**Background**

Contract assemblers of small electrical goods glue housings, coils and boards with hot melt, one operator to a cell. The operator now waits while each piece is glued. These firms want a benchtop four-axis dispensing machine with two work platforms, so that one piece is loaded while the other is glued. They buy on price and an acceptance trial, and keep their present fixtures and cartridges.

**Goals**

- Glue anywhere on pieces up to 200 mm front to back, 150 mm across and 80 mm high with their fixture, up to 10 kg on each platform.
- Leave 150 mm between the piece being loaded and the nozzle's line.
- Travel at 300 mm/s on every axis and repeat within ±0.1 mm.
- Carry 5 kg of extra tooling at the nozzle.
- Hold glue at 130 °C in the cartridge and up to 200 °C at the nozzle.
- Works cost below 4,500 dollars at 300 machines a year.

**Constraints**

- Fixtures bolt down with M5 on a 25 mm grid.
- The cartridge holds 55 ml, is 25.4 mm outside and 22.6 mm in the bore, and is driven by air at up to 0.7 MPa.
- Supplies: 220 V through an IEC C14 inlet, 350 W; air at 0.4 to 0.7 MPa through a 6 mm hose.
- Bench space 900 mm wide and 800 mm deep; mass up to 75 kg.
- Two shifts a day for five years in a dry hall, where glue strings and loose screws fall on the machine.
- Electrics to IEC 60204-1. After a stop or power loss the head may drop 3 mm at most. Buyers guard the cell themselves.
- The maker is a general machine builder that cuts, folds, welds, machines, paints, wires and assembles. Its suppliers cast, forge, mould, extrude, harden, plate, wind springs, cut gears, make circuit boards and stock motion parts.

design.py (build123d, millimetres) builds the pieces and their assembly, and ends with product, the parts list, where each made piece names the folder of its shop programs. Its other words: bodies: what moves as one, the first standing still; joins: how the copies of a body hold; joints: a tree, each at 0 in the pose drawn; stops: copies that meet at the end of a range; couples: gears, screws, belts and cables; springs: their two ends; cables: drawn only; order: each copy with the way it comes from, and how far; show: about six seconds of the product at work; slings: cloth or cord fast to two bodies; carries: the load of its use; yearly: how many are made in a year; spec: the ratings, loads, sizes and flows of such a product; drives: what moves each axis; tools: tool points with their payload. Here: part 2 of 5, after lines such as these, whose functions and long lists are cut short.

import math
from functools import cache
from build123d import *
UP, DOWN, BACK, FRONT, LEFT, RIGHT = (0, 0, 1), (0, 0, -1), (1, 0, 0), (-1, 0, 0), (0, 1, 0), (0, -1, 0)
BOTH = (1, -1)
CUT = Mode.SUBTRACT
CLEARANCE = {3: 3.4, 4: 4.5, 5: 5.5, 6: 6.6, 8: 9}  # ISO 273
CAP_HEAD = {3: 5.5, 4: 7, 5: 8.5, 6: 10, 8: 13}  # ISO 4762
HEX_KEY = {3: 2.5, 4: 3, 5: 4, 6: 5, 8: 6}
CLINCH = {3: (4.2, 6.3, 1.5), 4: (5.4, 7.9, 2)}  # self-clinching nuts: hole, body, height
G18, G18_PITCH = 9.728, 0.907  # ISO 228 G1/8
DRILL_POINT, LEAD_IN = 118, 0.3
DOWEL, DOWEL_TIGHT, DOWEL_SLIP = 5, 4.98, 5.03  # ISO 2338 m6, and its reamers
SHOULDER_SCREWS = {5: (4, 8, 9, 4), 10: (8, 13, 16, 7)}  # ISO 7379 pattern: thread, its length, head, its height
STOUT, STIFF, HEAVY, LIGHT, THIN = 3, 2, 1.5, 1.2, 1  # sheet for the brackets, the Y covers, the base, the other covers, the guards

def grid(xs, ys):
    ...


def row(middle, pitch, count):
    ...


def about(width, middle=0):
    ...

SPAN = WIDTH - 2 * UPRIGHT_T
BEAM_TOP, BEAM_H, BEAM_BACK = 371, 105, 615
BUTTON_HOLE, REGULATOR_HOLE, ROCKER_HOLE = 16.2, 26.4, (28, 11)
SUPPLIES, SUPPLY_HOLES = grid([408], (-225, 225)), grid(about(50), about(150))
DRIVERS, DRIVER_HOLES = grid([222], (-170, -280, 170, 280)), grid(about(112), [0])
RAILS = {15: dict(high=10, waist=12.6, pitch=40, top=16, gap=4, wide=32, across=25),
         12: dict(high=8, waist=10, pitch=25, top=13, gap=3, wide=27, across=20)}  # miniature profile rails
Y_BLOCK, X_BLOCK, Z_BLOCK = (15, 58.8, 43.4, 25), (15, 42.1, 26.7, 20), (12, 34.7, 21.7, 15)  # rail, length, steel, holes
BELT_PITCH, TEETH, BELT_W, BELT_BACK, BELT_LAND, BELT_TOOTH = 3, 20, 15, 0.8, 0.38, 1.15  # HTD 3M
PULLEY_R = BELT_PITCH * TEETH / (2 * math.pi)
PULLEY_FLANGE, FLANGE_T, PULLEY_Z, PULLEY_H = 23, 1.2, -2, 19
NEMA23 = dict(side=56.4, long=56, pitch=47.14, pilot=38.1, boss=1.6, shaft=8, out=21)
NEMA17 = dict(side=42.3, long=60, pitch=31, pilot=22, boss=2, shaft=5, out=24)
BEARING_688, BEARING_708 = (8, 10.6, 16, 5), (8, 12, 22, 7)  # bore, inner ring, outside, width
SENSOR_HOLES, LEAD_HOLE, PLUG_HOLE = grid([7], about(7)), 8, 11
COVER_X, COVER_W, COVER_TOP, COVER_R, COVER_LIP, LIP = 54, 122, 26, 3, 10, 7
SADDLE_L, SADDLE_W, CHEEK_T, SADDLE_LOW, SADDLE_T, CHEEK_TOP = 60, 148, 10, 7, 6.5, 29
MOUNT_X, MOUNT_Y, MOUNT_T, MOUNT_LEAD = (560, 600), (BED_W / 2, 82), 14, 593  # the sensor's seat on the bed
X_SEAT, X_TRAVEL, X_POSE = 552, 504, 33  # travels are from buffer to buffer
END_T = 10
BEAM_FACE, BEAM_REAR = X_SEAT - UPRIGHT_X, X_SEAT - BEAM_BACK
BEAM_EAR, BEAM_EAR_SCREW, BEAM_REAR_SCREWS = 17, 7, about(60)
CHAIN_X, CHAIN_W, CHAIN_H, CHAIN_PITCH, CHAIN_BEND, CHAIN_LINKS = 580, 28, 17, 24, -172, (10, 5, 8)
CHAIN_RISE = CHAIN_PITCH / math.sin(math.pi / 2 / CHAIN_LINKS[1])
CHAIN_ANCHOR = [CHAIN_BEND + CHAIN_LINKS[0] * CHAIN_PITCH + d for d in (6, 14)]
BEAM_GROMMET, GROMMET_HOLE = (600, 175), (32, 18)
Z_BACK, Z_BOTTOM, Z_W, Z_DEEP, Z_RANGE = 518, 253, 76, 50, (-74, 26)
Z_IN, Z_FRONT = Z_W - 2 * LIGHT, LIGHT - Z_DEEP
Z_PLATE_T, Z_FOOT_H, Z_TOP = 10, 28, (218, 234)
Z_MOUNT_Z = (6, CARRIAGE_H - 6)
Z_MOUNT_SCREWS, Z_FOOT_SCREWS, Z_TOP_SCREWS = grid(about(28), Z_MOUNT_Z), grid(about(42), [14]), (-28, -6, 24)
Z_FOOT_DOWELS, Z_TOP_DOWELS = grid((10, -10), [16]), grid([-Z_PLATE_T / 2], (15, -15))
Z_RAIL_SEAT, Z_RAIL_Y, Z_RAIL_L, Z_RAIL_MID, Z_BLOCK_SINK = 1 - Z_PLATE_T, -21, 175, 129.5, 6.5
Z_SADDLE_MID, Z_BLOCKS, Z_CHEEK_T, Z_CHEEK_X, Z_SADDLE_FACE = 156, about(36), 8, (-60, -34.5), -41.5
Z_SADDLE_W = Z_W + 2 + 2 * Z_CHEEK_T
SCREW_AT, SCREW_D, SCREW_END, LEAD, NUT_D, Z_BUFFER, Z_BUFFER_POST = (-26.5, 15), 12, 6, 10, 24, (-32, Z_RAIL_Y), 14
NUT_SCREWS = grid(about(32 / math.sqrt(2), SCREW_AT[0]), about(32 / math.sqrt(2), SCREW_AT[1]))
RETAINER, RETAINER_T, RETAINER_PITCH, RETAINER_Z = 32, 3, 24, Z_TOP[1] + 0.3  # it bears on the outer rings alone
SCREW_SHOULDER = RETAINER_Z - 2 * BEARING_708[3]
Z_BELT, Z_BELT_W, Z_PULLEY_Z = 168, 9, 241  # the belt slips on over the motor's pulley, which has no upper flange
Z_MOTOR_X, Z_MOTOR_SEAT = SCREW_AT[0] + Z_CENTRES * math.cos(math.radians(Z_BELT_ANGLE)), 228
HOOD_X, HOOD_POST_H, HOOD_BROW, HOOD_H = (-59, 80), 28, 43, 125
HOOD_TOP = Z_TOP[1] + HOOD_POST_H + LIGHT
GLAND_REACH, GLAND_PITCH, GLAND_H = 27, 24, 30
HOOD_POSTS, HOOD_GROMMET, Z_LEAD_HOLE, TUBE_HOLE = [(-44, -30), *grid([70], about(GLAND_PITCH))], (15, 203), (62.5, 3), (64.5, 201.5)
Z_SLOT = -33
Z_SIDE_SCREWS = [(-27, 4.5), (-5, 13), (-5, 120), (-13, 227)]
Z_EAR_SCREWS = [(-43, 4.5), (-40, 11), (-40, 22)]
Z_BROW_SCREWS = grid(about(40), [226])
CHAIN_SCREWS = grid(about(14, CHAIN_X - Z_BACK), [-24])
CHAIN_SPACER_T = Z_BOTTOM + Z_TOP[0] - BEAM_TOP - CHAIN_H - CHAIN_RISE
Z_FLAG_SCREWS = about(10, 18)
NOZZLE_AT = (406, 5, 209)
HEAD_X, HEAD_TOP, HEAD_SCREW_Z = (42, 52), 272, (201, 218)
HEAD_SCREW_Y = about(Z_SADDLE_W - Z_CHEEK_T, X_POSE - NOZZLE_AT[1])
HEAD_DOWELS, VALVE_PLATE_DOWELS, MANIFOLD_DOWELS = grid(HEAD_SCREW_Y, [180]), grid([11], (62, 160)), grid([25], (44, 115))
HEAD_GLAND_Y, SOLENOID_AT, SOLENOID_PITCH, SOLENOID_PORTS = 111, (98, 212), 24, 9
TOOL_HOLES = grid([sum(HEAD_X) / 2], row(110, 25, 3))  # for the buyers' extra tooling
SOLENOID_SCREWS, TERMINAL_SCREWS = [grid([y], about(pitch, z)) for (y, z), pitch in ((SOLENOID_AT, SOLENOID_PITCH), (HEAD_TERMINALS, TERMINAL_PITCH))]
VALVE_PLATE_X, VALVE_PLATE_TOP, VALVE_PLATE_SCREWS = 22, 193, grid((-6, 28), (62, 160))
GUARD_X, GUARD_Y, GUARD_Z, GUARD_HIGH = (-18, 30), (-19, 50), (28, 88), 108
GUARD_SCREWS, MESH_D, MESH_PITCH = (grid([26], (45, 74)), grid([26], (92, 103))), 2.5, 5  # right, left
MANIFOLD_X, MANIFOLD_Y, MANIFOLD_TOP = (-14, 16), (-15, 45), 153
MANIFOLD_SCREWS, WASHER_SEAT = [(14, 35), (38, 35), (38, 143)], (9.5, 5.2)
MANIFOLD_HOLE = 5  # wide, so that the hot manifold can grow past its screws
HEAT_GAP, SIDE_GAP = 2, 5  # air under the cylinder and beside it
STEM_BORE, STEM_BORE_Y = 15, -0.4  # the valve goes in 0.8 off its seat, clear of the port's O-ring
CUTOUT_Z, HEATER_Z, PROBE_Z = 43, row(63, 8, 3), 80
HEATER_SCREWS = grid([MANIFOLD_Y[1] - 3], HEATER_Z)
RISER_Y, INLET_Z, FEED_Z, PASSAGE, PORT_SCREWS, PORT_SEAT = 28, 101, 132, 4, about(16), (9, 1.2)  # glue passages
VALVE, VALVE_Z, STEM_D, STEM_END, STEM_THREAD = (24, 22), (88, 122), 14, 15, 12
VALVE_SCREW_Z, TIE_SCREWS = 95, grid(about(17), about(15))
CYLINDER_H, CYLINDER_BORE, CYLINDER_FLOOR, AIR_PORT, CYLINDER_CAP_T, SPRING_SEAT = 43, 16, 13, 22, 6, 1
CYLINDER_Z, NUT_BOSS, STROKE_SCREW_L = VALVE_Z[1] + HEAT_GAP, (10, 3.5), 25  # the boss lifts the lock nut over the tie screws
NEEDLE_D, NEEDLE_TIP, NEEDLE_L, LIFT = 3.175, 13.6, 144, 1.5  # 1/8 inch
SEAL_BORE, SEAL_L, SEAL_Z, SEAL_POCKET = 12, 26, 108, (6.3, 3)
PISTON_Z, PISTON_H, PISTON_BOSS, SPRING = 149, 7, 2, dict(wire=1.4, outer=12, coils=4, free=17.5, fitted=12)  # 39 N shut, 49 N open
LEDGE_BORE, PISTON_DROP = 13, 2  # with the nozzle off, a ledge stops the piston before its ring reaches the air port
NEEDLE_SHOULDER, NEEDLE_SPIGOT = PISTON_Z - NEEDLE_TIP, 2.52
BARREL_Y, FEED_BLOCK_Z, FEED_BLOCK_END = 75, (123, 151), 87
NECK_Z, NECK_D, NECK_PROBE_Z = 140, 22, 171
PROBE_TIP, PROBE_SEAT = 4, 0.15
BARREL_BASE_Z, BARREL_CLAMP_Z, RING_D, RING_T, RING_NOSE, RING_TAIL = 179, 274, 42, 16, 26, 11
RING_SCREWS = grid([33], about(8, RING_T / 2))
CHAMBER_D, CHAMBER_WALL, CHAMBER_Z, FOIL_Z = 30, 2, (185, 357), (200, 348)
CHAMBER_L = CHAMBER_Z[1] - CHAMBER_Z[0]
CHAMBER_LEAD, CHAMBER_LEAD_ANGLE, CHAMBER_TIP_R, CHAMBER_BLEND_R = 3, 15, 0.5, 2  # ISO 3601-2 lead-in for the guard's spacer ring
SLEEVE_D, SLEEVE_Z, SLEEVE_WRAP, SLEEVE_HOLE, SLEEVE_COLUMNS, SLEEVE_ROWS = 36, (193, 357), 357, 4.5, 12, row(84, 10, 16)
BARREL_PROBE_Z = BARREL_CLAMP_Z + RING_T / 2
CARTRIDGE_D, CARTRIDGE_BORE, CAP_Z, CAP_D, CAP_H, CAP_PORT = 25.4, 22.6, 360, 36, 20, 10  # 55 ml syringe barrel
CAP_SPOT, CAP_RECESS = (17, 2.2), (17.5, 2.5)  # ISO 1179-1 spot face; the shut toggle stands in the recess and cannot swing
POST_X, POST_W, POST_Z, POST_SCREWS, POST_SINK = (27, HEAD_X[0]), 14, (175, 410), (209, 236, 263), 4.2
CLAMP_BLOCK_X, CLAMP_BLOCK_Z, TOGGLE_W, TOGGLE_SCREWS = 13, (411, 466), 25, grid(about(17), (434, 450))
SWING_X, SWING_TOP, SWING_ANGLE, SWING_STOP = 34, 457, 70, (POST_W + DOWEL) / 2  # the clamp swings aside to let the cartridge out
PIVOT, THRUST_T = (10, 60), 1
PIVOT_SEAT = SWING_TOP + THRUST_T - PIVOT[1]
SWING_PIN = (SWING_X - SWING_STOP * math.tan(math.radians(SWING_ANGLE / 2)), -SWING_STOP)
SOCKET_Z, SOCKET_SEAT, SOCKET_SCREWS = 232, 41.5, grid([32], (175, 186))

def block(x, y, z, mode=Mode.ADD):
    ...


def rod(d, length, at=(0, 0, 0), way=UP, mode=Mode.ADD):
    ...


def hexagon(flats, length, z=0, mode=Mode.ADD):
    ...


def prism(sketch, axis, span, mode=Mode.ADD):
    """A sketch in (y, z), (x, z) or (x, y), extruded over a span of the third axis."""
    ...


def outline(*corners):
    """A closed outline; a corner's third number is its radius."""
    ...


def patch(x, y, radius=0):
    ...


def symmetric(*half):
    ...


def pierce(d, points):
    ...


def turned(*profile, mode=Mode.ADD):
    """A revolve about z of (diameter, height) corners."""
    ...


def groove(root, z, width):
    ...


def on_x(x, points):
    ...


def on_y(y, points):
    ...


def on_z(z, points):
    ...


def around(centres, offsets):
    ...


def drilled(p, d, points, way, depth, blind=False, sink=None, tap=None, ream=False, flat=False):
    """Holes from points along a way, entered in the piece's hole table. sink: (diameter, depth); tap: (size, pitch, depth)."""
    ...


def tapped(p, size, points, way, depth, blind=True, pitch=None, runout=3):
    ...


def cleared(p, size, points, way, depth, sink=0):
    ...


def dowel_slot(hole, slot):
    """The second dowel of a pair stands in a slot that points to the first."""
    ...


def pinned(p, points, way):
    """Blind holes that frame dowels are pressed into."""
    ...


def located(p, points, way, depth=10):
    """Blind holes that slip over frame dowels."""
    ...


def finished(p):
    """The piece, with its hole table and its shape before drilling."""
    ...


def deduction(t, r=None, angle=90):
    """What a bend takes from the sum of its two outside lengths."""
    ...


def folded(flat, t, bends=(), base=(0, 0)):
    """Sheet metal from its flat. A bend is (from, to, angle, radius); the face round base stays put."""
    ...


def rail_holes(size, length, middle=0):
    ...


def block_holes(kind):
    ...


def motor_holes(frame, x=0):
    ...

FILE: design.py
def make_beam_front_cover():
    less, end = deduction(LIGHT), SPAN / 2 - 0.3
    with BuildSketch() as flat:
        Rectangle(2 * end, BEAM_H + 2 * (LIP - less))
        for s in BOTH:
            add(patch((s * end, s * (end - 20)), about(BEAM_H + 2 * (BEAM_EAR - less))))
        pierce(3.6, grid(about(SPAN - END_T), about(BEAM_H + 2 * (BEAM_EAR_SCREW - less))))
    return folded(flat.sketch, LIGHT, [((-end, y), (end, y), -90, LIGHT) for y in about(BEAM_H - less)])


def make_beam_rear_cover():
    less, end = deduction(LIGHT), SPAN / 2 - 0.3
    side, leg = BEAM_H / 2 - less, BEAM_FACE - BEAM_REAR - BEAM_EAR - 1
    with BuildSketch() as flat:
        Rectangle(2 * end, 2 * (side + leg))
        pierce(3.6, grid(about(SPAN - END_T), BEAM_REAR_SCREWS))
        pierce(4, [(-y, side + BEAM_BACK - CHAIN_X) for y in CHAIN_ANCHOR])
        with Locations((-BEAM_GROMMET[1], side + BEAM_BACK - BEAM_GROMMET[0])):
            SlotOverall(*GROMMET_HOLE, mode=CUT)
    return folded(flat.sketch, LIGHT, [((-end, y), (end, y), 90, LIGHT) for y in about(BEAM_H - less)])


# ================================================================ Z unit
def side_taps(p, points):
    for s in BOTH:
        tapped(p, 3, on_y(s * Z_IN / 2, points), (0, -s, 0), 6)


def make_z_back_plate():
    with BuildPart() as p:
        block((-Z_PLATE_T, 0), about(Z_IN), (0, Z_TOP[0]))
        prism(dowel_slot(*grid([0], Z_MOUNT_Z)), "x", (-Z_PLATE_T, 0), CUT)
        prism(dowel_slot(*Z_FOOT_DOWELS), "x", (-Z_PLATE_T, 0), CUT)
        prism(patch((Z_RAIL_Y - 7, Z_RAIL_Y + 6), (Z_FOOT_H + 6, Z_TOP[1]), 5.5), "x", (-Z_PLATE_T, Z_RAIL_SEAT), CUT)  # the rail lies against its inner wall
        pinned(p, on_z(Z_TOP[0], Z_TOP_DOWELS), DOWN)
        drilled(p, DOWEL_SLIP, on_x(0, Z_FOOT_DOWELS[:1]), FRONT, Z_PLATE_T, ream=True)
        tapped(p, 3, on_x(Z_RAIL_SEAT, grid([Z_RAIL_Y], rail_holes(12, Z_RAIL_L, Z_RAIL_MID))), BACK, -Z_RAIL_SEAT, blind=False)
        tapped(p, 5, on_x(0, Z_MOUNT_SCREWS), FRONT, Z_PLATE_T, blind=False)
        drilled(p, DOWEL_SLIP, on_x(0, grid([0], Z_MOUNT_Z[:1])), FRONT, Z_PLATE_T, ream=True)
        cleared(p, 4, on_x(0, Z_FOOT_SCREWS), FRONT, Z_PLATE_T, sink=4.5)
        tapped(p, 5, on_z(Z_TOP[0], grid([-Z_PLATE_T / 2], Z_TOP_SCREWS)), DOWN, 11, runout=2)
        side_taps(p, Z_SIDE_SCREWS[1:3])
    return finished(p)


def make_z_foot():
    with BuildPart() as p:
        prism(outline((-Z_PLATE_T, -Z_IN / 2), (-Z_PLATE_T, Z_IN / 2), (Z_FRONT, Z_IN / 2, 2), (Z_FRONT, -Z_IN / 2, 2)), "z", (0, Z_FOOT_H))
        drilled(p, BEARING_688[2], on_z(Z_FOOT_H, [SCREW_AT]), DOWN, 7, flat=True, ream=True)  # the bearing floats in it
        tapped(p, 4, on_z(Z_FOOT_H, [Z_BUFFER]), DOWN, 7.5)
        tapped(p, 4, on_x(-Z_PLATE_T, Z_FOOT_SCREWS), FRONT, 8)
        pinned(p, on_x(-Z_PLATE_T, Z_FOOT_DOWELS), FRONT)
        side_taps(p, Z_EAR_SCREWS + Z_SIDE_SCREWS[:1])
    return finished(p)


def make_z_top_plate():
    low, top = Z_TOP
    with BuildPart() as p:
        block((Z_FRONT, HOOD_X[1] - 2), about(Z_IN), Z_TOP)
        prism(patch(about(47, Z_MOTOR_X), about(45), 5.5), "z", (low, Z_MOTOR_SEAT), CUT)
        with BuildSketch(Plane.XY.offset(low)):  # the motor slides to tension its belt
            with Locations((Z_MOTOR_X, 0)):
                SlotCenterToCenter(3, NEMA17["pilot"] + 0.2)
            with Locations(*motor_holes(NEMA17, Z_MOTOR_X)):
                SlotCenterToCenter(3, CLEARANCE[3])
        extrude(amount=top - low, mode=CUT)
        prism(patch((Z_RAIL_SEAT - 15, -Z_PLATE_T - 0.5), (-Z_W, -3), 5.5), "z", (low, low + 5), CUT)  # room for the guide block while the buffer gives
        prism(dowel_slot(*Z_TOP_DOWELS), "z", (low, low + 9.5), CUT)
        located(p, on_z(low, Z_TOP_DOWELS[:1]), UP)
        drilled(p, 18, on_z(top, [SCREW_AT]), DOWN, top - low)
        drilled(p, BEARING_708[2], on_z(top, [SCREW_AT]), DOWN, Z_TOP[1] - SCREW_SHOULDER, flat=True, ream=True)
        tapped(p, 3, on_z(top, around([SCREW_AT], grid(about(RETAINER_PITCH), about(RETAINER_PITCH))) + HOOD_POSTS), DOWN, 7)
        cleared(p, 5, on_z(top, grid([-Z_PLATE_T / 2], Z_TOP_SCREWS)), DOWN, top - low, sink=5.5)
        cleared(p, 3, on_z(top, CHAIN_SCREWS), DOWN, top - low, sink=1.5)
        drilled(p, 6, on_z(top, [Z_LEAD_HOLE]), DOWN, top - low)
        tapped(p, 4, on_z(low, [Z_BUFFER]), UP, 7.5)
        tapped(p, 3, on_x(Z_FRONT, Z_BROW_SCREWS), BACK, 5.6, runout=2)
        side_taps(p, Z_SIDE_SCREWS[3:])
        tapped(p, 3, on_y(Z_IN / 2, Z_SENSOR_SCREWS), RIGHT, 5, runout=2)
    return finished(p)


Z_SENSOR, Z_SENSOR_LEAD = (Z_CHEEK_X[1] + THIN / 2, Z_TOP[0]), (-5, 255)
Z_SENSOR_SCREWS = [(Z_SENSOR[0] + v, Z_SENSOR[1] + u) for u, v in SENSOR_HOLES]


def make_bearing_retainer():
    with BuildSketch() as flat:
        RectangleRounded(RETAINER, RETAINER, 3)
        pierce(18, [(0, 0)])
        pierce(CLEARANCE[3], grid(about(RETAINER_PITCH), about(RETAINER_PITCH)))
    return folded(flat.sketch, RETAINER_T, base=(12, 0))


Z_BLOCK_SCREWS = [(Z_RAIL_Y + v, z + u) for z in Z_BLOCKS for u, v in block_holes(Z_BLOCK)]


def make_z_saddle():
    edge, cheek, (front, back) = Z_SADDLE_W / 2, Z_SADDLE_W / 2 - Z_CHEEK_T, Z_CHEEK_X
    seat, rear, inside = Z_RAIL_SEAT - RAILS[12]["top"], -Z_PLATE_T - 1, Z_IN / 2 - 1.3
    dowel_z, *screw_z = [z + NOZZLE_AT[2] - Z_BOTTOM - Z_SADDLE_MID for z in (HEAD_DOWELS[0][1], *HEAD_SCREW_Z)]
    with BuildPart() as p:
        section = outline((front, -edge), (back, -edge), (back, -inside), (seat, -inside), (seat, -4), (rear, -4), (rear, inside), (back, inside),
                          (back, edge), (front, edge), (front, cheek), (Z_SADDLE_FACE, cheek), (Z_SADDLE_FACE, -cheek), (front, -cheek))
        prism(section, "z", about(SADDLE_L))
        block((front, front + 10), (cheek, edge), about(DOWEL_SLIP, dowel_z), CUT)
        located(p, [(front, -(edge + cheek) / 2, dowel_z)], BACK)
        drilled(p, 14, on_z(-SADDLE_L / 2, [SCREW_AT]), UP, SADDLE_L)
        drilled(p, NUT_D + 0.2, on_z(-SADDLE_L / 2, [SCREW_AT]), UP, 31, flat=True, ream=True)
        tapped(p, 4, on_z(-SADDLE_L / 2, NUT_SCREWS), UP, 8)
        cleared(p, 3, on_x(Z_SADDLE_FACE, Z_BLOCK_SCREWS), BACK, seat - Z_SADDLE_FACE, sink=Z_BLOCK_SINK)
        tapped(p, 4, on_x(front, grid(about(edge + cheek), screw_z)), BACK, 12)
        tapped(p, 3, on_x(back, grid([(edge + cheek) / 2], Z_FLAG_SCREWS)), FRONT, 6)
    return finished(p)


def make_z_flag():
    with BuildSketch() as flat:
        add(outline((-3.5, 8), (8, 8), (8, 39), (1.5, 39), (1.5, 29), (-3.5, 29)))
        pierce(CLEARANCE[3], grid([0], Z_FLAG_SCREWS))
    return folded(flat.sketch, THIN, base=(5, 20))


def make_z_front_cover():
    less = deduction(LIGHT)
    side, top = Z_W / 2 - less, Z_TOP[0] - 0.5
    with BuildSketch() as flat:
        add(patch(about(2 * (side + LIP)), (0, top)))
        add(patch(about(2 * (side + Z_DEEP + Z_SLOT - 0.5)), (0, Z_FOOT_H)))
        add(patch(about(Z_W - 10), (top, Z_TOP[1] - 2)))
        pierce(3.6, Z_BROW_SCREWS + [(s * (side + Z_DEEP + x), z) for x, z in Z_EAR_SCREWS for s in BOTH])
    return folded(flat.sketch, LIGHT, [((x, 0), (x, top), 90, LIGHT) for x in about(Z_W - less)], base=(0, 100))


def z_side_outline():
    brow, floor = HOOD_TOP - HOOD_BROW, HOOD_TOP - HOOD_H
    return outline((Z_SLOT, 0), (0, 0), (0, floor), (HOOD_X[1], floor, 2), (HOOD_X[1], HOOD_TOP, 2), (HOOD_X[0], HOOD_TOP, 2), (HOOD_X[0], brow), (Z_SLOT, brow))


def make_z_right_cover():
    with BuildSketch() as flat:
        add(z_side_outline())
        add(patch(about(CHAIN_W + 1, CHAIN_X - Z_BACK), about(CHAIN_H + 1.5, Z_TOP[0] - CHAIN_SPACER_T - CHAIN_H / 2)), mode=CUT)
        pierce(3.6, Z_SIDE_SCREWS)
    return folded(flat.sketch, LIGHT, base=(-15, 100))


def make_z_left_cover():
    with BuildSketch() as flat:
        add(z_side_outline())
        pierce(3.6, Z_SIDE_SCREWS + Z_SENSOR_SCREWS)
        pierce(LEAD_HOLE, [Z_SENSOR_LEAD, TUBE_HOLE])
    return folded(flat.sketch, LIGHT, base=(-15, 100))


def make_z_hood():
    less, half = deduction(LIGHT), Z_IN / 2 - 0.1
    back = HOOD_X[1] - less
    with BuildSketch() as flat:
        add(patch((HOOD_X[0] + less - HOOD_BROW, back + HOOD_H - less + HOOD_X[1] - 0.5), about(2 * half)))
        pierce(3.6, HOOD_POSTS)
        with Locations((back + HOOD_TOP - HOOD_GROMMET[1], HOOD_GROMMET[0])):
            SlotOverall(*GROMMET_HOLE, rotation=90, mode=CUT)
    lines = HOOD_X[0] + less / 2, back + HOOD_H - less / 2, HOOD_X[1] - less / 2
    return folded(flat.sketch, LIGHT, [((x, -half), (x, half), -90, LIGHT) for x in lines])


def make_chain_spacer():
    with BuildPart() as p:
        block(about(CHAIN_W - 4), about(20), (0, CHAIN_SPACER_T))
        cleared(p, 3, [(x + Z_BACK - CHAIN_X, 0, CHAIN_SPACER_T) for x, _ in CHAIN_SCREWS], DOWN, CHAIN_SPACER_T)
    return finished(p)


@cache
def make_conduit_bracket():
    with BuildSketch() as flat:
        add(patch((-5, GLAND_REACH), about(34)))
        with Locations((GLAND_REACH, 0)):
            Circle(17)
        pierce(25.3, [(GLAND_REACH, 0)])  # M25 gland
        pierce(3.6, grid([0], about(GLAND_PITCH)))
    return folded(flat.sketch, STOUT)


# ================================================================ head
def make_head_plate():
    right, left, ear = HEAD_SCREW_Y[0] - 6, BARREL_Y + POST_W / 2, HEAD_GLAND_Y + 17
    t = HEAD_X[1] - HEAD_X[0]
    with BuildPart() as p:
        prism(outline((right, 47), (left, 47), (left, 185, 8), (ear, 185, 4), (ear, HEAD_TOP), (27, HEAD_TOP), (27, 232, 6), (right, 232)), "x", HEAD_X)
        cleared(p, 4, on_x(HEAD_X[0], grid(HEAD_SCREW_Y[:1], HEAD_SCREW_Z)), BACK, t)
        cleared(p, 4, on_x(HEAD_X[0], grid(HEAD_SCREW_Y[1:], HEAD_SCREW_Z)), BACK, t, sink=4.2)
        tapped(p, 4, on_x(HEAD_X[0], grid([BARREL_Y], POST_SCREWS)), BACK, t, blind=False)
        tapped(p, 3, on_x(HEAD_X[0], SOLENOID_SCREWS + TERMINAL_SCREWS), BACK, t, blind=False)
        cleared(p, 5, on_x(HEAD_X[1], VALVE_PLATE_SCREWS), FRONT, t, sink=5.5)
        pinned(p, on_x(HEAD_X[1], HEAD_DOWELS), FRONT)
        pinned(p, on_x(HEAD_X[0], VALVE_PLATE_DOWELS), BACK)
        tapped(p, 3, on_z(HEAD_TOP, grid([sum(HEAD_X) / 2], about(GLAND_PITCH, HEAD_GLAND_Y))), DOWN, 7.5)
        tapped(p, 5, on_y(right, TOOL_HOLES), LEFT, 10)
    return finished(p)


VALVE_PLATE_Y = (GUARD_Y[0] + THIN, GUARD_Y[1] - THIN)


def make_valve_plate():
    (right, left), low, top = VALVE_PLATE_Y, GUARD_Z[0], VALVE_PLATE_TOP
    with BuildPart() as p:
        prism(outline((right, low), (left, low), (left, 156), (SOCKET_SEAT, 164, 10), (SOCKET_SEAT, top), (right, top)), "x", (VALVE_PLATE_X, HEAD_X[0]))
        block((GUARD_X[1], HEAD_X[0]), VALVE_PLATE_Y, (GUARD_Z[0], 50), CUT)
        block((GUARD_X[1] + 4, HEAD_X[0]), VALVE_PLATE_Y, (74, 148), CUT)  # an air gap against the heat
        prism(dowel_slot(*VALVE_PLATE_DOWELS), "x", (HEAD_X[0] - 10, HEAD_X[0]), CUT)
        located(p, on_x(HEAD_X[0], VALVE_PLATE_DOWELS[:1]), FRONT)
        tapped(p, 5, on_x(HEAD_X[0], VALVE_PLATE_SCREWS), FRONT, 9)
        for screws, dowel, back in zip((MANIFOLD_SCREWS[:2], MANIFOLD_SCREWS[2:]), MANIFOLD_DOWELS, (GUARD_X[1], GUARD_X[1] + 4)):
            tapped(p, 4, on_x(VALVE_PLATE_X, screws), BACK, back - VALVE_PLATE_X, blind=False)
            drilled(p, DOWEL_TIGHT, on_x(VALVE_PLATE_X, [dowel]), BACK, back - VALVE_PLATE_X, ream=True)
        tapped(p, 3, on_y(right, GUARD_SCREWS[0]), LEFT, 6)
        tapped(p, 3, on_y(left, GUARD_SCREWS[1]) + on_y(SOCKET_SEAT, SOCKET_SCREWS), RIGHT, 6)
    return finished(p)


def make_heater_manifold():
    (right, left), step, low = MANIFOLD_Y, VALVE[1] / 2, 24
    with BuildPart() as p:
        prism(outline((right, low), (step, low, 5.5), (step, 16), (30, 16), (30, 29, 5.5), (left, 29), (left, MANIFOLD_TOP), (right, MANIFOLD_TOP)), "x", MANIFOLD_X)
        prism(patch((right - 20, step), (VALVE_Z[0] - 6, MANIFOLD_TOP + 20), 5.5), "x", MANIFOLD_X, CUT)
        prism(outline((step, VALVE_Z[1] - SIDE_GAP), (step + SIDE_GAP, VALVE_Z[1], 5.5), (step + SIDE_GAP, MANIFOLD_TOP), (step, MANIFOLD_TOP)), "x", MANIFOLD_X, CUT)
        prism(dowel_slot(*MANIFOLD_DOWELS), "x", (MANIFOLD_X[1] - 8, MANIFOLD_X[1]), CUT)
        located(p, on_x(MANIFOLD_X[1], MANIFOLD_DOWELS[:1]), FRONT, 8)
        drilled(p, STEM_BORE, [(0, STEM_BORE_Y, low - 1)], UP, VALVE_Z[0] - 4 - low)
        drilled(p, GLUE_BORE, [(0, RISER_Y, MANIFOLD_TOP)], DOWN, MANIFOLD_TOP - INLET_Z + 2, blind=True)
        tapped(p, 8, [(0, RISER_Y, MANIFOLD_TOP)], DOWN, 9, pitch=1, runout=2)  # DIN 908 M8 x 1
        drilled(p, PASSAGE, [(0, step, INLET_Z)], LEFT, RISER_Y - step, blind=True, sink=PORT_SEAT)
        drilled(p, PASSAGE, [(0, left, FEED_Z)], RIGHT, left - RISER_Y, blind=True, sink=PORT_SEAT)
        drilled(p, CLEARANCE[4], on_y(left, grid(PORT_SCREWS, [VALVE_SCREW_Z])), RIGHT, left - step, sink=WASHER_SEAT)
        tapped(p, 4, on_y(left, grid(PORT_SCREWS, [FEED_Z])), RIGHT, 9.5)
        tapped(p, 4, on_y(left, grid([0], (CUTOUT_Z, PROBE_Z))), RIGHT, 8)
        drilled(p, 6, on_y(left, grid([0], HEATER_Z)), RIGHT, 31, blind=True, ream=True)
        tapped(p, 3, on_x(MANIFOLD_X[0], HEATER_SCREWS), BACK, -MANIFOLD_X[0] - 2, runout=2)
        drilled(p, MANIFOLD_HOLE, on_x(MANIFOLD_X[0], MANIFOLD_SCREWS), BACK, MANIFOLD_X[1] - MANIFOLD_X[0], sink=WASHER_SEAT)
    return finished(p)


def make_nozzle_guard():
    less, deep = deduction(THIN), GUARD_X[1] - GUARD_X[0]
    right, left = GUARD_Y[0] + less, GUARD_Y[1] - less
    rows, shelf, tab = row(sum(GUARD_Z) / 2, MESH_PITCH, 11), GUARD_HIGH + 8, (34, 46)
    with BuildSketch() as flat:
        add(patch((right - deep, left + deep), GUARD_Z, 1))
        add(patch((14, left + deep), (GUARD_Z[1] - 5, GUARD_HIGH), 1))
        add(patch(tab, (GUARD_HIGH - 5, shelf + 30), 1))  # carries the barrel heater's lead past the hot feed block
        pierce(MESH_D, grid(row(sum(GUARD_Y) / 2, MESH_PITCH, 12) + row(right - 22, MESH_PITCH, 7), rows))
        pierce(MESH_D, grid(row(30.5, MESH_PITCH, 6), row(95.5, MESH_PITCH, 4)))
        add(patch((left + 7, left + deep + 5), (CUTOUT_Z - 9, PROBE_Z + 6), 2), mode=CUT)  # open behind, so that it slides off past the wired sensors
        pierce(3.6, [(edge + s * (x - GUARD_X[0]), z) for screws, edge, s in zip(GUARD_SCREWS, (right, left), (-1, 1)) for x, z in screws])
    bends = [((tab[0], shelf), (tab[1], shelf), -90, THIN), ((right - less / 2, GUARD_Z[0]), (right - less / 2, GUARD_Z[1]), 90, THIN),
             ((left + less / 2, GUARD_Z[0]), (left + less / 2, GUARD_HIGH), 90, THIN)]
    return folded(flat.sketch, THIN, bends, base=(15.5, 30))


VALVE_STEM = [(STEM_THREAD - 1.2, STEM_END), (STEM_THREAD, STEM_END + 0.6), (STEM_THREAD, STEM_END + 9), (STEM_D - 1, STEM_END + 9), (STEM_D, STEM_END + 9.5), (STEM_D, VALVE_Z[0])]
GLUE_BORE = 5

def make_valve_body():
    with BuildPart() as p:
        block(about(VALVE[0]), about(VALVE[1]), VALVE_Z)
        chamfer(p.edges().filter_by(Axis.Z), 1)
        turned((0, STEM_END), *VALVE_STEM, (0, VALVE_Z[0]))
        rod(GLUE_BORE, VALVE_Z[1], mode=CUT)
        rod(SEAL_BORE, VALVE_Z[1] - SEAL_Z, (0, 0, SEAL_Z), mode=CUT)
        chamfer(p.edges().filter_by(GeomType.CIRCLE).sort_by(Axis.Z)[-1], LEAD_IN)
        rod(*PORT_SEAT, (0, 0, STEM_END), mode=CUT)
        tapped(p, 3, on_z(VALVE_Z[1], TIE_SCREWS), DOWN, 6)
        tapped(p, 4, on_y(VALVE[1] / 2, grid(PORT_SCREWS, [VALVE_SCREW_Z])), RIGHT, 7)
        drilled(p, PASSAGE, [(0, VALVE[1] / 2, INLET_Z)], RIGHT, VALVE[1] / 2, blind=True)
        tapped(p, 5, [(-VALVE[0] / 2, 0, INLET_Z)], BACK, 7.5, runout=5)
    return finished(p)


def make_air_cylinder():
    with BuildPart() as p:
        block(about(VALVE[0]), about(VALVE[1]), (0, CYLINDER_H))
        chamfer(p.edges().filter_by(Axis.Z), 1)
        drilled(p, LEDGE_BORE, [(0, 0, CYLINDER_H)], DOWN, CYLINDER_H - CYLINDER_FLOOR, flat=True)
        drilled(p, CYLINDER_BORE, [(0, 0, CYLINDER_H)], DOWN, CYLINDER_Z + CYLINDER_H - PISTON_Z + PISTON_DROP, flat=True, ream=True)
        drilled(p, 4.5, [(0, 0, 0)], UP, CYLINDER_FLOOR)
        drilled(p, SEAL_BORE, [(0, 0, 0)], UP, SEAL_Z + SEAL_L - CYLINDER_Z + 0.2, flat=True, ream=True)
        for z, way in ((0, UP), (CYLINDER_H, DOWN)):
            cleared(p, 3, on_z(z, TIE_SCREWS), way, CYLINDER_H / 2)
        tapped(p, 5, [(-VALVE[0] / 2, 0, AIR_PORT)], BACK, (VALVE[0] - LEDGE_BORE) / 2 + 1, blind=False)
    return finished(p)


def make_cylinder_cap():
    with BuildPart() as p:
        block(about(VALVE[0]), about(VALVE[1]), (0, CYLINDER_CAP_T))
        chamfer(p.edges().filter_by(Axis.Z), 1)
        rod(*NUT_BOSS, (0, 0, CYLINDER_CAP_T))
        drilled(p, SPRING["outer"] + 0.5, [(0, 0, 0)], UP, SPRING_SEAT, flat=True)
        tapped(p, 5, [(0, 0, 0)], UP, CYLINDER_CAP_T + NUT_BOSS[1], blind=False)
        cleared(p, 3, on_z(0, TIE_SCREWS), UP, CYLINDER_CAP_T)
        drilled(p, 1.5, [(0, 7.3, 0)], UP, CYLINDER_CAP_T)  # vents the spring's room, outside its end coil
    return finished(p)


def make_needle():
    with BuildPart() as p:
        turned((0, 0), (1.2, 0), (NEEDLE_D, (NEEDLE_D - 1.2) / 2), (NEEDLE_D, NEEDLE_SHOULDER), (NEEDLE_SPIGOT, NEEDLE_SHOULDER),
               (NEEDLE_SPIGOT, NEEDLE_L - 0.3), (NEEDLE_SPIGOT - 0.6, NEEDLE_L), (0, NEEDLE_L))
    return p.part


PISTON_D, PISTON_BORE, PISTON_GROOVE = CYLINDER_BORE - 0.1, 2.5, (13.4, 2.5, 2)
PISTON = [(PISTON_D - 0.6, 0), (PISTON_D, 0.3), (PISTON_D, PISTON_H), (8.6, PISTON_H), (8.6, PISTON_H + PISTON_BOSS)]


def make_piston():
    with BuildPart() as p:
        turned((PISTON_BORE, 0), *PISTON, (PISTON_BORE, PISTON_H + PISTON_BOSS))
        groove(*PISTON_GROOVE)
    return p.part


def make_valve_spring():
    with BuildPart() as p:
        rod(SPRING["outer"], SPRING["fitted"])
        rod(SPRING["outer"] - 2 * SPRING["wire"], SPRING["fitted"], mode=CUT)
    return p.part


PLUG_D, PLUG_ROOT, NEEDLE_GUIDE = SEAL_BORE - 0.05, 9.6, 3.3
SEAL_GROOVES = [(PLUG_ROOT, z, 2) for z in (4, SEAL_L - 6)]
SEAL_WAIST, WEEP_D = (7, 12, 6), 2  # passes little heat; glue that gets past the lower seal weeps out under the cylinder
SEAL_CARTRIDGE = [(PLUG_D - 1, 0), (PLUG_D, 0.5), (PLUG_D, SEAL_L - 0.5), (PLUG_D - 1, SEAL_L)]


def make_seal_cartridge():
    with BuildPart() as p:
        turned((NEEDLE_GUIDE, 0), *SEAL_CARTRIDGE, (NEEDLE_GUIDE, SEAL_L))
        for seat in SEAL_GROOVES + [SEAL_WAIST]:
            groove(*seat)
        rod(*SEAL_POCKET, mode=CUT)
        rod(*SEAL_POCKET, (0, 0, SEAL_L), DOWN, CUT)
        waist, start, wide = SEAL_WAIST
        drilled(p, WEEP_D, [(-waist / 2, 0, start + wide / 2)], BACK, waist)
    return finished(p)


NOZZLE = [(2.5, 0), (7, 4), (7, STEM_END - 2.5), (10.4, STEM_END - 2.5), (10.4, STEM_END)]
ORIFICE, THROAT, THROAT_Z, SEAT_D = 1, 2, 5, 4


def make_nozzle():
    with BuildPart() as p:
        turned((ORIFICE, 0), *NOZZLE, (SEAT_D, STEM_END), (THROAT, STEM_END - 1), (THROAT, THROAT_Z), (ORIFICE, THROAT_Z - 0.3))
    return p.part


NOZZLE_NUT, NOZZLE_NUT_Z = dict(d=16, flats=14, high=11, floor=2, hole=7.1, relief=2.5), STEM_END - 4.5


def make_nozzle_nut():
    n = NOZZLE_NUT
    with BuildPart() as p:
        turned((n["hole"], 0), (n["d"] - 2, 0), (n["d"], 1), (n["d"], n["high"]), (STEM_THREAD, n["high"]), (STEM_THREAD, n["floor"]), (n["hole"], n["floor"]))
        for s in BOTH:
            block(about(n["d"]), (s * n["flats"] / 2, s * n["d"]), (0, 5), CUT)
    return finished(p)


def make_feed_block():
    with BuildPart() as p:
        prism(outline((-13, MANIFOLD_Y[1]), (13, MANIFOLD_Y[1]), (13, FEED_BLOCK_END, 1), (-13, FEED_BLOCK_END, 1)), "z", FEED_BLOCK_Z)
        drilled(p, PASSAGE, [(0, BARREL_Y, FEED_BLOCK_Z[1])], DOWN, FEED_BLOCK_Z[1] - FEED_Z + 2.5, blind=True)
        drilled(p, SEAL_BORE, [(0, BARREL_Y, FEED_BLOCK_Z[1])], DOWN, FEED_BLOCK_Z[1] - NECK_Z + 0.5, flat=True, ream=True)
        drilled(p, PASSAGE + 0.5, [(0, MANIFOLD_Y[1], FEED_Z)], LEFT, BARREL_Y - MANIFOLD_Y[1] + 1, blind=True)
        cleared(p, 4, on_y(MANIFOLD_Y[1], grid(PORT_SCREWS, [FEED_Z])), LEFT, FEED_BLOCK_END - MANIFOLD_Y[1])
    return finished(p)


NECK_FLANGE, NECK_L, NECK_SOCKET = CHAMBER_Z[0] - NECK_Z, SLEEVE_Z[0] - NECK_Z, (10, 10)
NECK_LEAD = (1, 2)  # out and down: guides the cartridge's nose home
NECK_SPIGOT, NECK_SEAT = CHAMBER_D - 2 * CHAMBER_WALL - 0.3, FEED_BLOCK_Z[1] - NECK_Z  # the feed block takes the cartridge's thrust, 280 N
NECK = [(PLUG_D - 1, 0), (PLUG_D, 0.5), (PLUG_D, NECK_SEAT), (NECK_D - 4, NECK_SEAT), (NECK_D, NECK_SEAT + 2), (NECK_D, NECK_FLANGE - 2), (CHAMBER_D - 0.2, NECK_FLANGE - 2),
        (CHAMBER_D - 0.2, NECK_FLANGE), (NECK_SPIGOT, NECK_FLANGE), (NECK_SPIGOT, NECK_L - 1), (NECK_SPIGOT - 2, NECK_L)]


def make_feed_neck():
    with BuildPart() as p:
        turned((PASSAGE, 0), *NECK, (PASSAGE, NECK_L))
        groove(*SEAL_GROOVES[0])
        rod(*NECK_SOCKET, (0, 0, NECK_L), DOWN, CUT)
        turned((0, NECK_L - NECK_LEAD[1]), (NECK_SOCKET[0], NECK_L - NECK_LEAD[1]), (NECK_SOCKET[0] + 2 * NECK_LEAD[0], NECK_L), (0, NECK_L), mode=CUT)
        tapped(p, 4, [(-NECK_D / 2, 0, NECK_PROBE_Z - NECK_Z)], BACK, 5.2, runout=2)
    return finished(p)


def barrel_ring():
    """The outline of both barrel holders: a ring with a boss in front and a tail that laps the post."""
    with BuildSketch() as s:
        Circle(RING_D / 2)
        add(patch((-RING_NOSE, 0), about(10)))
        add(patch((0, POST_X[1] - 1), (-POST_W / 2 - RING_TAIL, -POST_W / 2)))
        fillet([v for v in s.vertices() if abs(math.hypot(v.X, v.Y) - RING_D / 2) < 1e-3 and abs(v.Y) > 1], 3.2)
    return s.sketch


def make_barrel_base():
    top = BARREL_BASE_Z + RING_T
    with BuildPart() as p:
        extrude(barrel_ring(), RING_T)
        rod(NECK_D + 0.5, RING_T, mode=CUT)
        rod(CHAMBER_D + 0.2, top - CHAMBER_Z[0] + 3, (0, 0, RING_T), DOWN, CUT)
        rod(SLEEVE_D + 0.4, top - SLEEVE_Z[0], (0, 0, RING_T), DOWN, CUT)
        cleared(p, 4, on_y(-POST_W / 2 - RING_TAIL, RING_SCREWS), LEFT, RING_TAIL)
        tapped(p, 4, [(-RING_NOSE, 0, 10)], BACK, RING_NOSE - CHAMBER_D / 2 + 0.2, blind=False)
    return finished(p)


def make_barrel_clamp():
    with BuildPart() as p:
        extrude(barrel_ring(), RING_T)
        rod(SLEEVE_D + 0.4, RING_T, mode=CUT)
        cleared(p, 4, on_y(-POST_W / 2 - RING_TAIL, RING_SCREWS), LEFT, RING_TAIL)
        tapped(p, 5, [(-RING_NOSE, 0, RING_T / 2)], BACK, RING_NOSE - SLEEVE_D / 2 + 0.2, blind=False)
    return finished(p)


def chamber_wall():
    """The tube's wall in (radius, height), with the lead-in at its upper end."""
    outer, inner = CHAMBER_D / 2, CHAMBER_D / 2 - CHAMBER_WALL
    tip = outer - CHAMBER_LEAD * math.tan(math.radians(CHAMBER_LEAD_ANGLE))
    return outline((inner, 0), (outer, 0), (outer, CHAMBER_L - CHAMBER_LEAD, CHAMBER_BLEND_R), (tip, CHAMBER_L, CHAMBER_TIP_R), (inner, CHAMBER_L))


def make_heating_chamber():
    with BuildPart() as p:
        revolve(Plane.XZ * chamber_wall(), Axis.Z)
        drilled(p, PROBE_TIP, [(-CHAMBER_D / 2, 0, BARREL_PROBE_Z - CHAMBER_Z[0])], BACK, PROBE_SEAT, blind=True)  # the sensor's tip is sprung into this cone
    return finished(p)


SLEEVE_ANGLES = [k * 360 / SLEEVE_COLUMNS for k in range(1, SLEEVE_COLUMNS)]
LEAD_ANGLE, LEAD_SLOT = 270, SOCKET_Z - SLEEVE_Z[0]  # a slot from below passes the heater's leads


def make_barrel_guard():
    with BuildPart() as p:
        wall = Plane.XZ * patch((SLEEVE_D / 2 - THIN, SLEEVE_D / 2), (0, SLEEVE_Z[1] - SLEEVE_Z[0]))
        revolve(Rot(0, 0, 180 - SLEEVE_WRAP / 2) * wall, Axis.Z, SLEEVE_WRAP)
        with Locations(*[Rot(0, 0, a) * Pos(SLEEVE_D / 2, 0, z) * Rot(0, 90, 0) for a, z in grid(SLEEVE_ANGLES, SLEEVE_ROWS)]):
            Cylinder(SLEEVE_HOLE / 2, 4 * THIN, mode=CUT)
        with Locations(Rot(0, 0, LEAD_ANGLE) * Pos(SLEEVE_D / 2, 0, LEAD_SLOT / 2)):
            Box(4 * THIN, SLEEVE_HOLE, LEAD_SLOT, mode=CUT)
    return p.part


CAP_PLUG, CAP_GROOVE = CARTRIDGE_BORE - 0.2, (19.4, -7, 2.7)
CARTRIDGE_CAP = [(CAP_PLUG - 2, -10), (CAP_PLUG, -9), (CAP_PLUG, 0), (CAP_D, 0), (CAP_D, CAP_H - 1), (CAP_D - 2, CAP_H)]


def make_cartridge_cap():
    with BuildPart() as p:
        turned((0, -10), *CARTRIDGE_CAP, (0, CAP_H))
        groove(*CAP_GROOVE)
        rod(*CAP_RECESS, (0, 0, CAP_H), DOWN, CUT)
        drilled(p, 8.8, [(-CAP_D / 2, 0, CAP_PORT)], BACK, 21, blind=True, sink=CAP_SPOT, tap=(G18, G18_PITCH, 11))
        drilled(p, PASSAGE, [(0, 0, -10)], UP, 10 + CAP_PORT - 2, blind=True)
    return finished(p)


def make_barrel_post():
    deep = POST_X[1] - POST_X[0]
    with BuildPart() as p:
        block(POST_X, about(POST_W), POST_Z)
        cleared(p, 4, on_x(POST_X[0], grid([0], POST_SCREWS)), BACK, deep, sink=POST_SINK)
        drilled(p, PIVOT[0], [(SWING_X, 0, POST_Z[1])], DOWN, POST_Z[1] - PIVOT_SEAT, flat=True, ream=True)  # the shoulder takes the bending, not the thread
        tapped(p, 8, [(SWING_X, 0, POST_Z[1])], DOWN, POST_Z[1] - PIVOT_SEAT + 15)
        tapped(p, 4, on_y(-POST_W / 2, around(grid([0], (BARREL_BASE_Z, BARREL_CLAMP_Z)), RING_SCREWS)), LEFT, POST_W, blind=False)
    return finished(p)


def make_clamp_block():
    low, top = CLAMP_BLOCK_Z
    with BuildPart() as p:
        block((CLAMP_BLOCK_X, SWING_X - 2), about(TOGGLE_W + 3), CLAMP_BLOCK_Z)
        block(POST_X, about(POST_W), CLAMP_BLOCK_Z)
        block((SWING_X - 9, POST_X[1]), about(TOGGLE_W + 3), (SWING_TOP, top), CUT)
        drilled(p, PIVOT[0], [(SWING_X, 0, low)], UP, SWING_TOP - low, ream=True)
        drilled(p, DOWEL_TIGHT, on_z(low, [SWING_PIN]), UP, 11, blind=True, ream=True)
        tapped(p, 4, on_x(CLAMP_BLOCK_X, TOGGLE_SCREWS), BACK, 10.5)
    return finished(p)


def make_socket_bracket():
    with BuildSketch() as flat:
        add(outline((23, 169, 2), (41, 169, 2), (41, 202, 4), (10, 228), (10, SOCKET_Z + 8, 2), (-10, SOCKET_Z + 8, 2), (-10, SOCKET_Z - 12, 6), (23, 194, 4)))
        with Locations((0, SOCKET_Z + 10)):  # open above: the GX12 socket lifts out with the heater that it is wired to
            SlotCenterToCenter(20, 12.2, rotation=90, mode=CUT)
        pierce(3.6, SOCKET_SCREWS)
    return folded(flat.sketch, STOUT, base=(32, 195))


# ================================================================ bought parts
@cache
def make_cap_screw(d, length):  # ISO 4762
    with BuildPart() as p:
        turned((0, -length), (0.77 * d, -length), (d, 0.12 * d - length), (d, 0), (CAP_HEAD[d], 0), (CAP_HEAD[d], 0.9 * d), (0.9 * CAP_HEAD[d], d), (0, d))
        hexagon(HEX_KEY[d], d, 0.45 * d, CUT)
    return p.part


@cache
def make_button_screw(d, length):  # ISO 7380
    with BuildPart() as p:
        turned((0, -length), (0.77 * d, -length), (d, 0.12 * d - length), (d, 0), (1.9 * d, 0), (1.9 * d, 0.08 * d), (1.73 * d, 0.22 * d), (0.78 * d, 0.55 * d), (0, 0.55 * d))
        hexagon(HEX_KEY[d] - 0.5, d, 0.2 * d, CUT)
    return p.part


@cache
def make_set_screw(d, length):  # ISO 4026
    with BuildPart() as p:
        turned((0, -length), (0.7 * d, -length), (d, 0.15 * d - length), (d, 0), (0, 0))
        hexagon(d / 2, d / 2, -d / 2, CUT)
    return p.part


@cache
def make_shoulder_screw(d, length):
    """Origin: the shoulder's end, which is ground 0.03 under its size."""
    size, long, head, high = SHOULDER_SCREWS[d]
    with BuildPart() as p:
        turned((0, -long), (0.77 * size, -long), (size, 0.12 * size - long), (size, -2), (0.75 * size, -2), (0.75 * size, 0), (d - 0.03, 0), (d - 0.03, length),
               (head, length), (head, length + high - 0.5), (head - 1, length + high), (0, length + high))
        hexagon(d / 2, high, length + high / 2, CUT)
    return p.part


@cache
def make_nut(d, flats, high):
    with BuildPart() as p:
        hexagon(flats, high)
        rod(d, high, mode=CUT)
    return p.part


@cache
def make_ring(bore, outside, high):
    with BuildPart() as p:
        rod(outside, high)
        rod(bore, high, mode=CUT)
    return p.part


def make_inner_ring(bearing):
    return make_ring(bearing[0], bearing[1], bearing[3])


def make_outer_ring(bearing):
    return make_ring(bearing[1] + 0.1, bearing[2], bearing[3])


@cache
def make_dowel(length):  # ISO 2338
    with BuildPart() as p:
        rod(DOWEL, length)
        chamfer(p.edges().filter_by(GeomType.CIRCLE), 0.5)
    return p.part


@cache
def make_o_ring(bore, cord):  # at its free size; the grooves squeeze it 13 to 20%
    with BuildPart() as p:
        Torus((bore + cord) / 2, cord / 2)
    return p.part


@cache
def make_clinch_nut(d):
    shank, body, high = CLINCH[d]
    with BuildPart() as p:
        turned((d, -0.9), (shank, -0.9), (shank, 0), (body, 0), (body, high), (d, high))
    return p.part


STUD_L = 6


@cache
def make_standoff(d, length):
    with BuildPart() as p:
        hexagon(CAP_HEAD[d], length)
        rod(d, STUD_L, way=DOWN)
        rod(d, 8, (0, 0, length), DOWN, CUT)
    return p.part


@cache
def make_buffer(d, length, stud=4, stud_length=STUD_L):
    with BuildPart() as p:
        turned((0, -stud_length), (stud, -stud_length), (stud, 0), (d, 0), (d, length - 1), (d - 2, length), (0, length))
    return p.part


def rail_section(size, play=0):
    w, n, h = size / 2 + play, RAILS[size]["waist"] / 2 + play, RAILS[size]["high"]
    return symmetric((w, -play), (w, 0.45 * h), (n, 0.58 * h), (n, 0.68 * h), (w, 0.8 * h), (w, 0.95 * h + play), (w - 0.05 * h, h + play))


RAIL_SINK = 4.5


@cache
def make_rail(size, length):
    with BuildPart() as p:
        prism(rail_section(size), "x", about(length))
        with Locations(*[(x, 0, RAILS[size]["high"]) for x in rail_holes(size, length)]):
            CounterBoreHole(1.75, 3, RAIL_SINK)
    return p.part


@cache
def make_guide_block(kind):
    size, length, steel, _ = kind
    rail = RAILS[size]
    with BuildPart() as p:
        block(about(steel), about(rail["wide"]), (rail["gap"], rail["top"]))
        block(about(length), about(rail["wide"] - 1), (rail["gap"], rail["top"] - 0.6))
        prism(rail_section(size, 0.05), "x", about(length), CUT)
        for at in on_z(rail["top"], block_holes(kind)):
            rod(3, 4, at, DOWN, CUT)
    return p.part


def make_stepper(frame):
    side, long = frame["side"], frame["long"]
    with BuildPart() as p:
        block(about(side), about(side), (-long, 0))
        chamfer(p.edges().filter_by(Axis.Z), 4)
        rod(frame["pilot"], frame["boss"])
        block(about(12), (side / 2, side / 2 + 1.5), (3 - long, 10 - long))  # the leads' outlet
        for x, y in motor_holes(frame):
            if frame is NEMA23:
                block((x - math.copysign(4.5, x), 2 * x), (y - math.copysign(4.5, y), 2 * y), (-long, -5), CUT)
            rod(5.1 if frame is NEMA23 else 3, 5, (x, y, 0), DOWN, CUT)
        rod(frame["shaft"] + 0.1, long - 2, (0, 0, 4 - long), mode=CUT)
        rod(0.6 * side + 0.4, long - 23, (0, 0, 12.5 - long), mode=CUT)
    return p.part


def make_stepper_rotor(frame):
    shaft, long, out = frame["shaft"], frame["long"], frame["out"]
    with BuildPart() as p:
        rod(shaft, long - 5 + out, (0, 0, 5 - long))
        rod(0.6 * frame["side"], long - 23.2, (0, 0, 12.6 - long))
        block((shaft / 2 - 0.5, shaft), about(shaft), (out - 15, out), CUT)
    return p.part


@cache
def make_pulley(bore, belt, driven=True, flanges=2):
    high, tip = belt + 4, PULLEY_R - BELT_LAND
    with BuildPart() as p:
        with BuildSketch():
            Circle(tip)
            with PolarLocations(tip, TEETH, 180 / TEETH):
                Rectangle(2.5, 1.9, mode=CUT)
        extrude(amount=high)
        for z in (0, high - FLANGE_T)[:flanges]:
            rod(PULLEY_FLANGE, FLANGE_T, (0, 0, z))
        rod(bore, high, mode=CUT)
        if driven:
            rod(4, tip + 1, (0, 0, high / 2), BACK, CUT)
    return p.part


@cache
def make_belt(length, width):
    wrap = math.pi * PULLEY_R
    run = length / 2 - wrap

    def point(s, depth):
        far, s = divmod(s, length / 2)
        turn, r = max(s - run, 0) / PULLEY_R, PULLEY_R - depth
        x, y = min(s, run) + r * math.sin(turn), r * math.cos(turn)
        return (run - x, -y) if far else (x, y)

    tooth = [(-0.95, BELT_LAND), (-0.55, BELT_LAND + BELT_TOOTH), (0.55, BELT_LAND + BELT_TOOTH), (0.95, BELT_LAND)]
    teeth = Wire.make_polygon([point((k + 0.5) * BELT_PITCH + s, depth) for k in range(length // BELT_PITCH) for s, depth in tooth])
    with BuildSketch() as back:
        with Locations((run / 2, 0)):
            SlotCenterToCenter(run, 2 * (PULLEY_R + BELT_BACK))
    with BuildPart() as p:
        extrude(Face(back.wire(), [teeth]), width, dir=UP)
    return p.part


def make_ball_screw():
    end, top = Z_FOOT_H - 6, Z_PULLEY_Z + Z_BELT_W + 4
    with BuildPart() as p:
        turned((0, end), (7, end), (8, end + 0.5), (8, Z_FOOT_H), (10, Z_FOOT_H), (SCREW_D, Z_FOOT_H + 1), (SCREW_D, SCREW_SHOULDER - 0.5), (11, SCREW_SHOULDER),
               (8, SCREW_SHOULDER), (8, Z_PULLEY_Z), (SCREW_END, Z_PULLEY_Z), (SCREW_END, top - 0.5), (SCREW_END - 1, top), (0, top))
        block((2.5, 4), about(6), (Z_PULLEY_Z + 2, top), CUT)
    return p.part


def make_ball_nut():
    with BuildPart() as p:
        rod(40, 10, way=DOWN)
        block(about(30), about(40), (-10, 0), Mode.INTERSECT)
        rod(NUT_D, 30)
        rod(SCREW_D + 0.1, 40, (0, 0, -10), mode=CUT)
        for x, y in NUT_SCREWS:
            rod(CLEARANCE[4], 10, (x - SCREW_AT[0], y - SCREW_AT[1], 0), DOWN, CUT)
    return p.part


def make_lock_nut():
    with BuildPart() as p:
        hexagon(13, Z_PULLEY_Z - Z_TOP[1] - 1, 0.5)
        rod(BEARING_708[1] - 0.4, 0.5)
        rod(BEARING_708[0], Z_PULLEY_Z - Z_TOP[1], mode=CUT)
    return p.part


def make_motor_brake():
    with BuildPart() as p:
        turned((0, 0), (42, 0), (42, -7), (40, -7), (40, -9), (42, -9), (42, -24), (40, -25), (0, -25))
    return p.part


@cache
def make_home_sensor():
    with BuildPart() as p:
        block(about(6), about(13), (0, 14))
        block(about(6), about(5), (5, 14), CUT)
        block((3, 11), about(13), (0, 3))
        for at in on_z(0, SENSOR_HOLES):
            rod(3.2, 3, at, mode=CUT)
    return p.part


CHAIN_END_HOLES = [(x + Z_BACK - CHAIN_X, y + X_POSE - CHAIN_BEND, CHAIN_RISE + CHAIN_H) for x, y in CHAIN_SCREWS]


def make_drag_chain():
    """Origin: on the beam, under the pin where the bend begins."""
    lower, bend, upper = CHAIN_LINKS
    headings = [180] * lower + [180 - (k + 0.5) * 180 / bend for k in range(bend)] + [0] * upper
    inside = CHAIN_W - 6
    with BuildPart() as link:
        with BuildSketch(Plane.YZ):
            with Locations((CHAIN_PITCH / 2, 0)):
                SlotCenterToCenter(CHAIN_PITCH, CHAIN_H - 0.4)
        extrude(amount=CHAIN_W / 2 - 0.6, both=True)
        block(about(CHAIN_W), (0.5, CHAIN_PITCH - 0.5), about(CHAIN_H))
        block(about(inside), (-CHAIN_H, 2 * CHAIN_PITCH), about(CHAIN_H), CUT)
        for s in BOTH:
            block(about(inside), (3, CHAIN_PITCH - 3), (s * CHAIN_H / 2, s * (CHAIN_H / 2 - 2)))
            rod(6, 0.6, (s * CHAIN_W / 2, 6, 0), (-s, 0, 0), CUT)
    pins, y, z = [], lower * CHAIN_PITCH, CHAIN_H / 2
    for heading in headings:
        pins.append(Pos(0, y, z) * Rot(heading, 0, 0))
        y, z = y + CHAIN_PITCH * math.cos(math.radians(heading)), z + CHAIN_PITCH * math.sin(math.radians(heading))
    with BuildPart() as p:
        with Locations(*pins):
            add(link.part)
        block(about(inside), (lower * CHAIN_PITCH - 4, lower * CHAIN_PITCH + 19), (0, 2))
        for at in CHAIN_ANCHOR:
            rod(CLEARANCE[3], 2, (0, at - CHAIN_BEND, 0), mode=CUT)
        for at in CHAIN_END_HOLES:
            rod(CLEARANCE[3], 2, at, DOWN, CUT)
    return p.part


@cache
def make_conduit_gland():
    with BuildPart() as p:
        turned((19, -8), (25, -8), (25, 0), (29, 0), (29, 16), (31, 17), (31, 23), (29, 24), (29, GLAND_H), (25.4, GLAND_H), (25.4, 8), (19, 8))
        hexagon(30, 6)
        rod(19, 6, mode=CUT)
        with Locations((0, 0, 21)):  # the catches that lock the conduit
            with PolarLocations(15.5, 4, 15):
                Box(3, 8, 13)
            with PolarLocations(17, 4, 15):
                Box(2, 4, 6, mode=CUT)
    return p.part


@cache
def make_grommet():
    with BuildPart() as p:
        for more, span, mode in ((4, (-1.5, 0), Mode.ADD), (0, (0, LIGHT), Mode.ADD), (4, (LIGHT, LIGHT + 1.5), Mode.ADD), (-3, (-2, 4), CUT)):
            with BuildSketch() as s:
                SlotOverall(GROMMET_HOLE[0] + more, GROMMET_HOLE[1] + more)
            prism(s.sketch, "z", span, mode)
    return p.part


@cache
def make_lead_bush():
    bore, flange, barb = PLUG_HOLE - 1.5, PLUG_HOLE + 2, PLUG_HOLE + 0.8
    with BuildPart() as p:
        turned((bore, -1), (flange, -1), (flange, 0), (PLUG_HOLE, 0), (PLUG_HOLE, MOUNT_T), (barb, MOUNT_T), (bore + 1, MOUNT_T + 1.2), (bore, MOUNT_T + 1.2))
        block((0, flange), about(3), (-1, 2 * MOUNT_T), CUT)
    return p.part


@cache
def make_lead_grommet():
    with BuildPart() as p:
        turned((5, -1.8), (12, -1.8), (12, HEAVY + 1.8), (5, HEAVY + 1.8))
        groove(LEAD_HOLE, 0, HEAVY)
    return p.part


@cache
def make_button_body():
    with BuildPart() as p:
        turned((0, -28), (14, -28), (14, -12), (16, -12), (16, 0), (0, 0))
        prism(patch(about(19), about(19), 5), "z", (0, 8))
    return p.part


@cache
def make_button_cap():
    with BuildPart() as p:
        prism(patch(about(17), about(17), 5), "z", (8, 12))
        fillet(p.edges().group_by(Axis.Z)[-1], 1.5)
    return p.part


def make_stop_body():
    with BuildPart() as p:
        turned((0, -30), (14, -30), (14, -12), (16, -12), (16, 0), (32, 0), (32, 6), (29, 9), (24, 9), (22, 5), (0, 5))
        guard = Plane.XZ * patch((12, 15), (5, 22), 1)
        revolve(Rot(0, 0, 225) * guard, Axis.Z, 70)
    return p.part


def make_stop_head():
    with BuildPart() as p:
        turned((0, 5), (11, 5), (11, 10), (18, 10), (18, 17), (0, 17))
        fillet(p.edges().group_by(Axis.Z)[-1], 3)
    return p.part


def make_rocker_body():
    with BuildPart() as p:
        prism(patch(about(15), about(31), 1), "z", (0, 2))
        block(about(ROCKER_HOLE[1] - 0.2), about(ROCKER_HOLE[0] - 0.2), (-22, 0))
        prism(symmetric((ROCKER_HOLE[0] / 2 - 0.2, -8), (ROCKER_HOLE[0] / 2 + 0.5, -HEAVY)), "x", about(6))  # its snap catches
    return p.part


def make_rocker():
    with BuildPart() as p:
        prism(outline((-12, 2), (12, 2), (12, 7), (0, 4), (-12, 3.5)), "x", about(10))
    return p.part


@cache
def make_regulator():
    with BuildPart() as p:
        prism(patch(about(38), about(38), 5), "z", (-36, -HEAVY))
        rod(26, 10 + HEAVY, (0, 0, -HEAVY))
        rod(8, 24)
        for x in about(20):
            rod(11, 8, (x, 0, -36), DOWN)
    return p.part


@cache
def make_regulator_knob():
    with BuildPart() as p:
        turned((0, 24), (8, 24), (8, 10), (22, 10), (22, 14), (25.5, 14), (25.5, 29), (22, 32), (0, 32))
        with Locations((0, 0, 25)):
            with PolarLocations(14, 8):
                Cylinder(3, 16, mode=CUT)
    return p.part


@cache
def make_power_supply():
    with BuildPart() as p:
        block(about(115), about(215), (0, 30))
        block(about(111), (90.5, 107.5), (8, 30), CUT)
        block(about(88), (93, 105), (8, 20))
        for x in row(0, 9, 11):
            block(about(4, x), (-90, 75), (29, 30), CUT)
        for at in on_z(0, SUPPLY_HOLES):
            rod(4, 5.5, at, mode=CUT)
    return p.part


@cache
def make_stepper_driver():
    with BuildPart() as p:
        block(about(120), about(75), (0, 4))
        block(about(102), (-37.5, 27.5), (4, 34))
        for x in about(48):
            block(about(40, x), (27.5, 37.5), (8, 24))  # plug-in terminals
        for x in row(0, 10, 9):
            block(about(4, x), (-30, 15), (33, 34), CUT)
        for at in on_z(0, DRIVER_HOLES):
            rod(CLEARANCE[4], 4, at, mode=CUT)
    return p.part
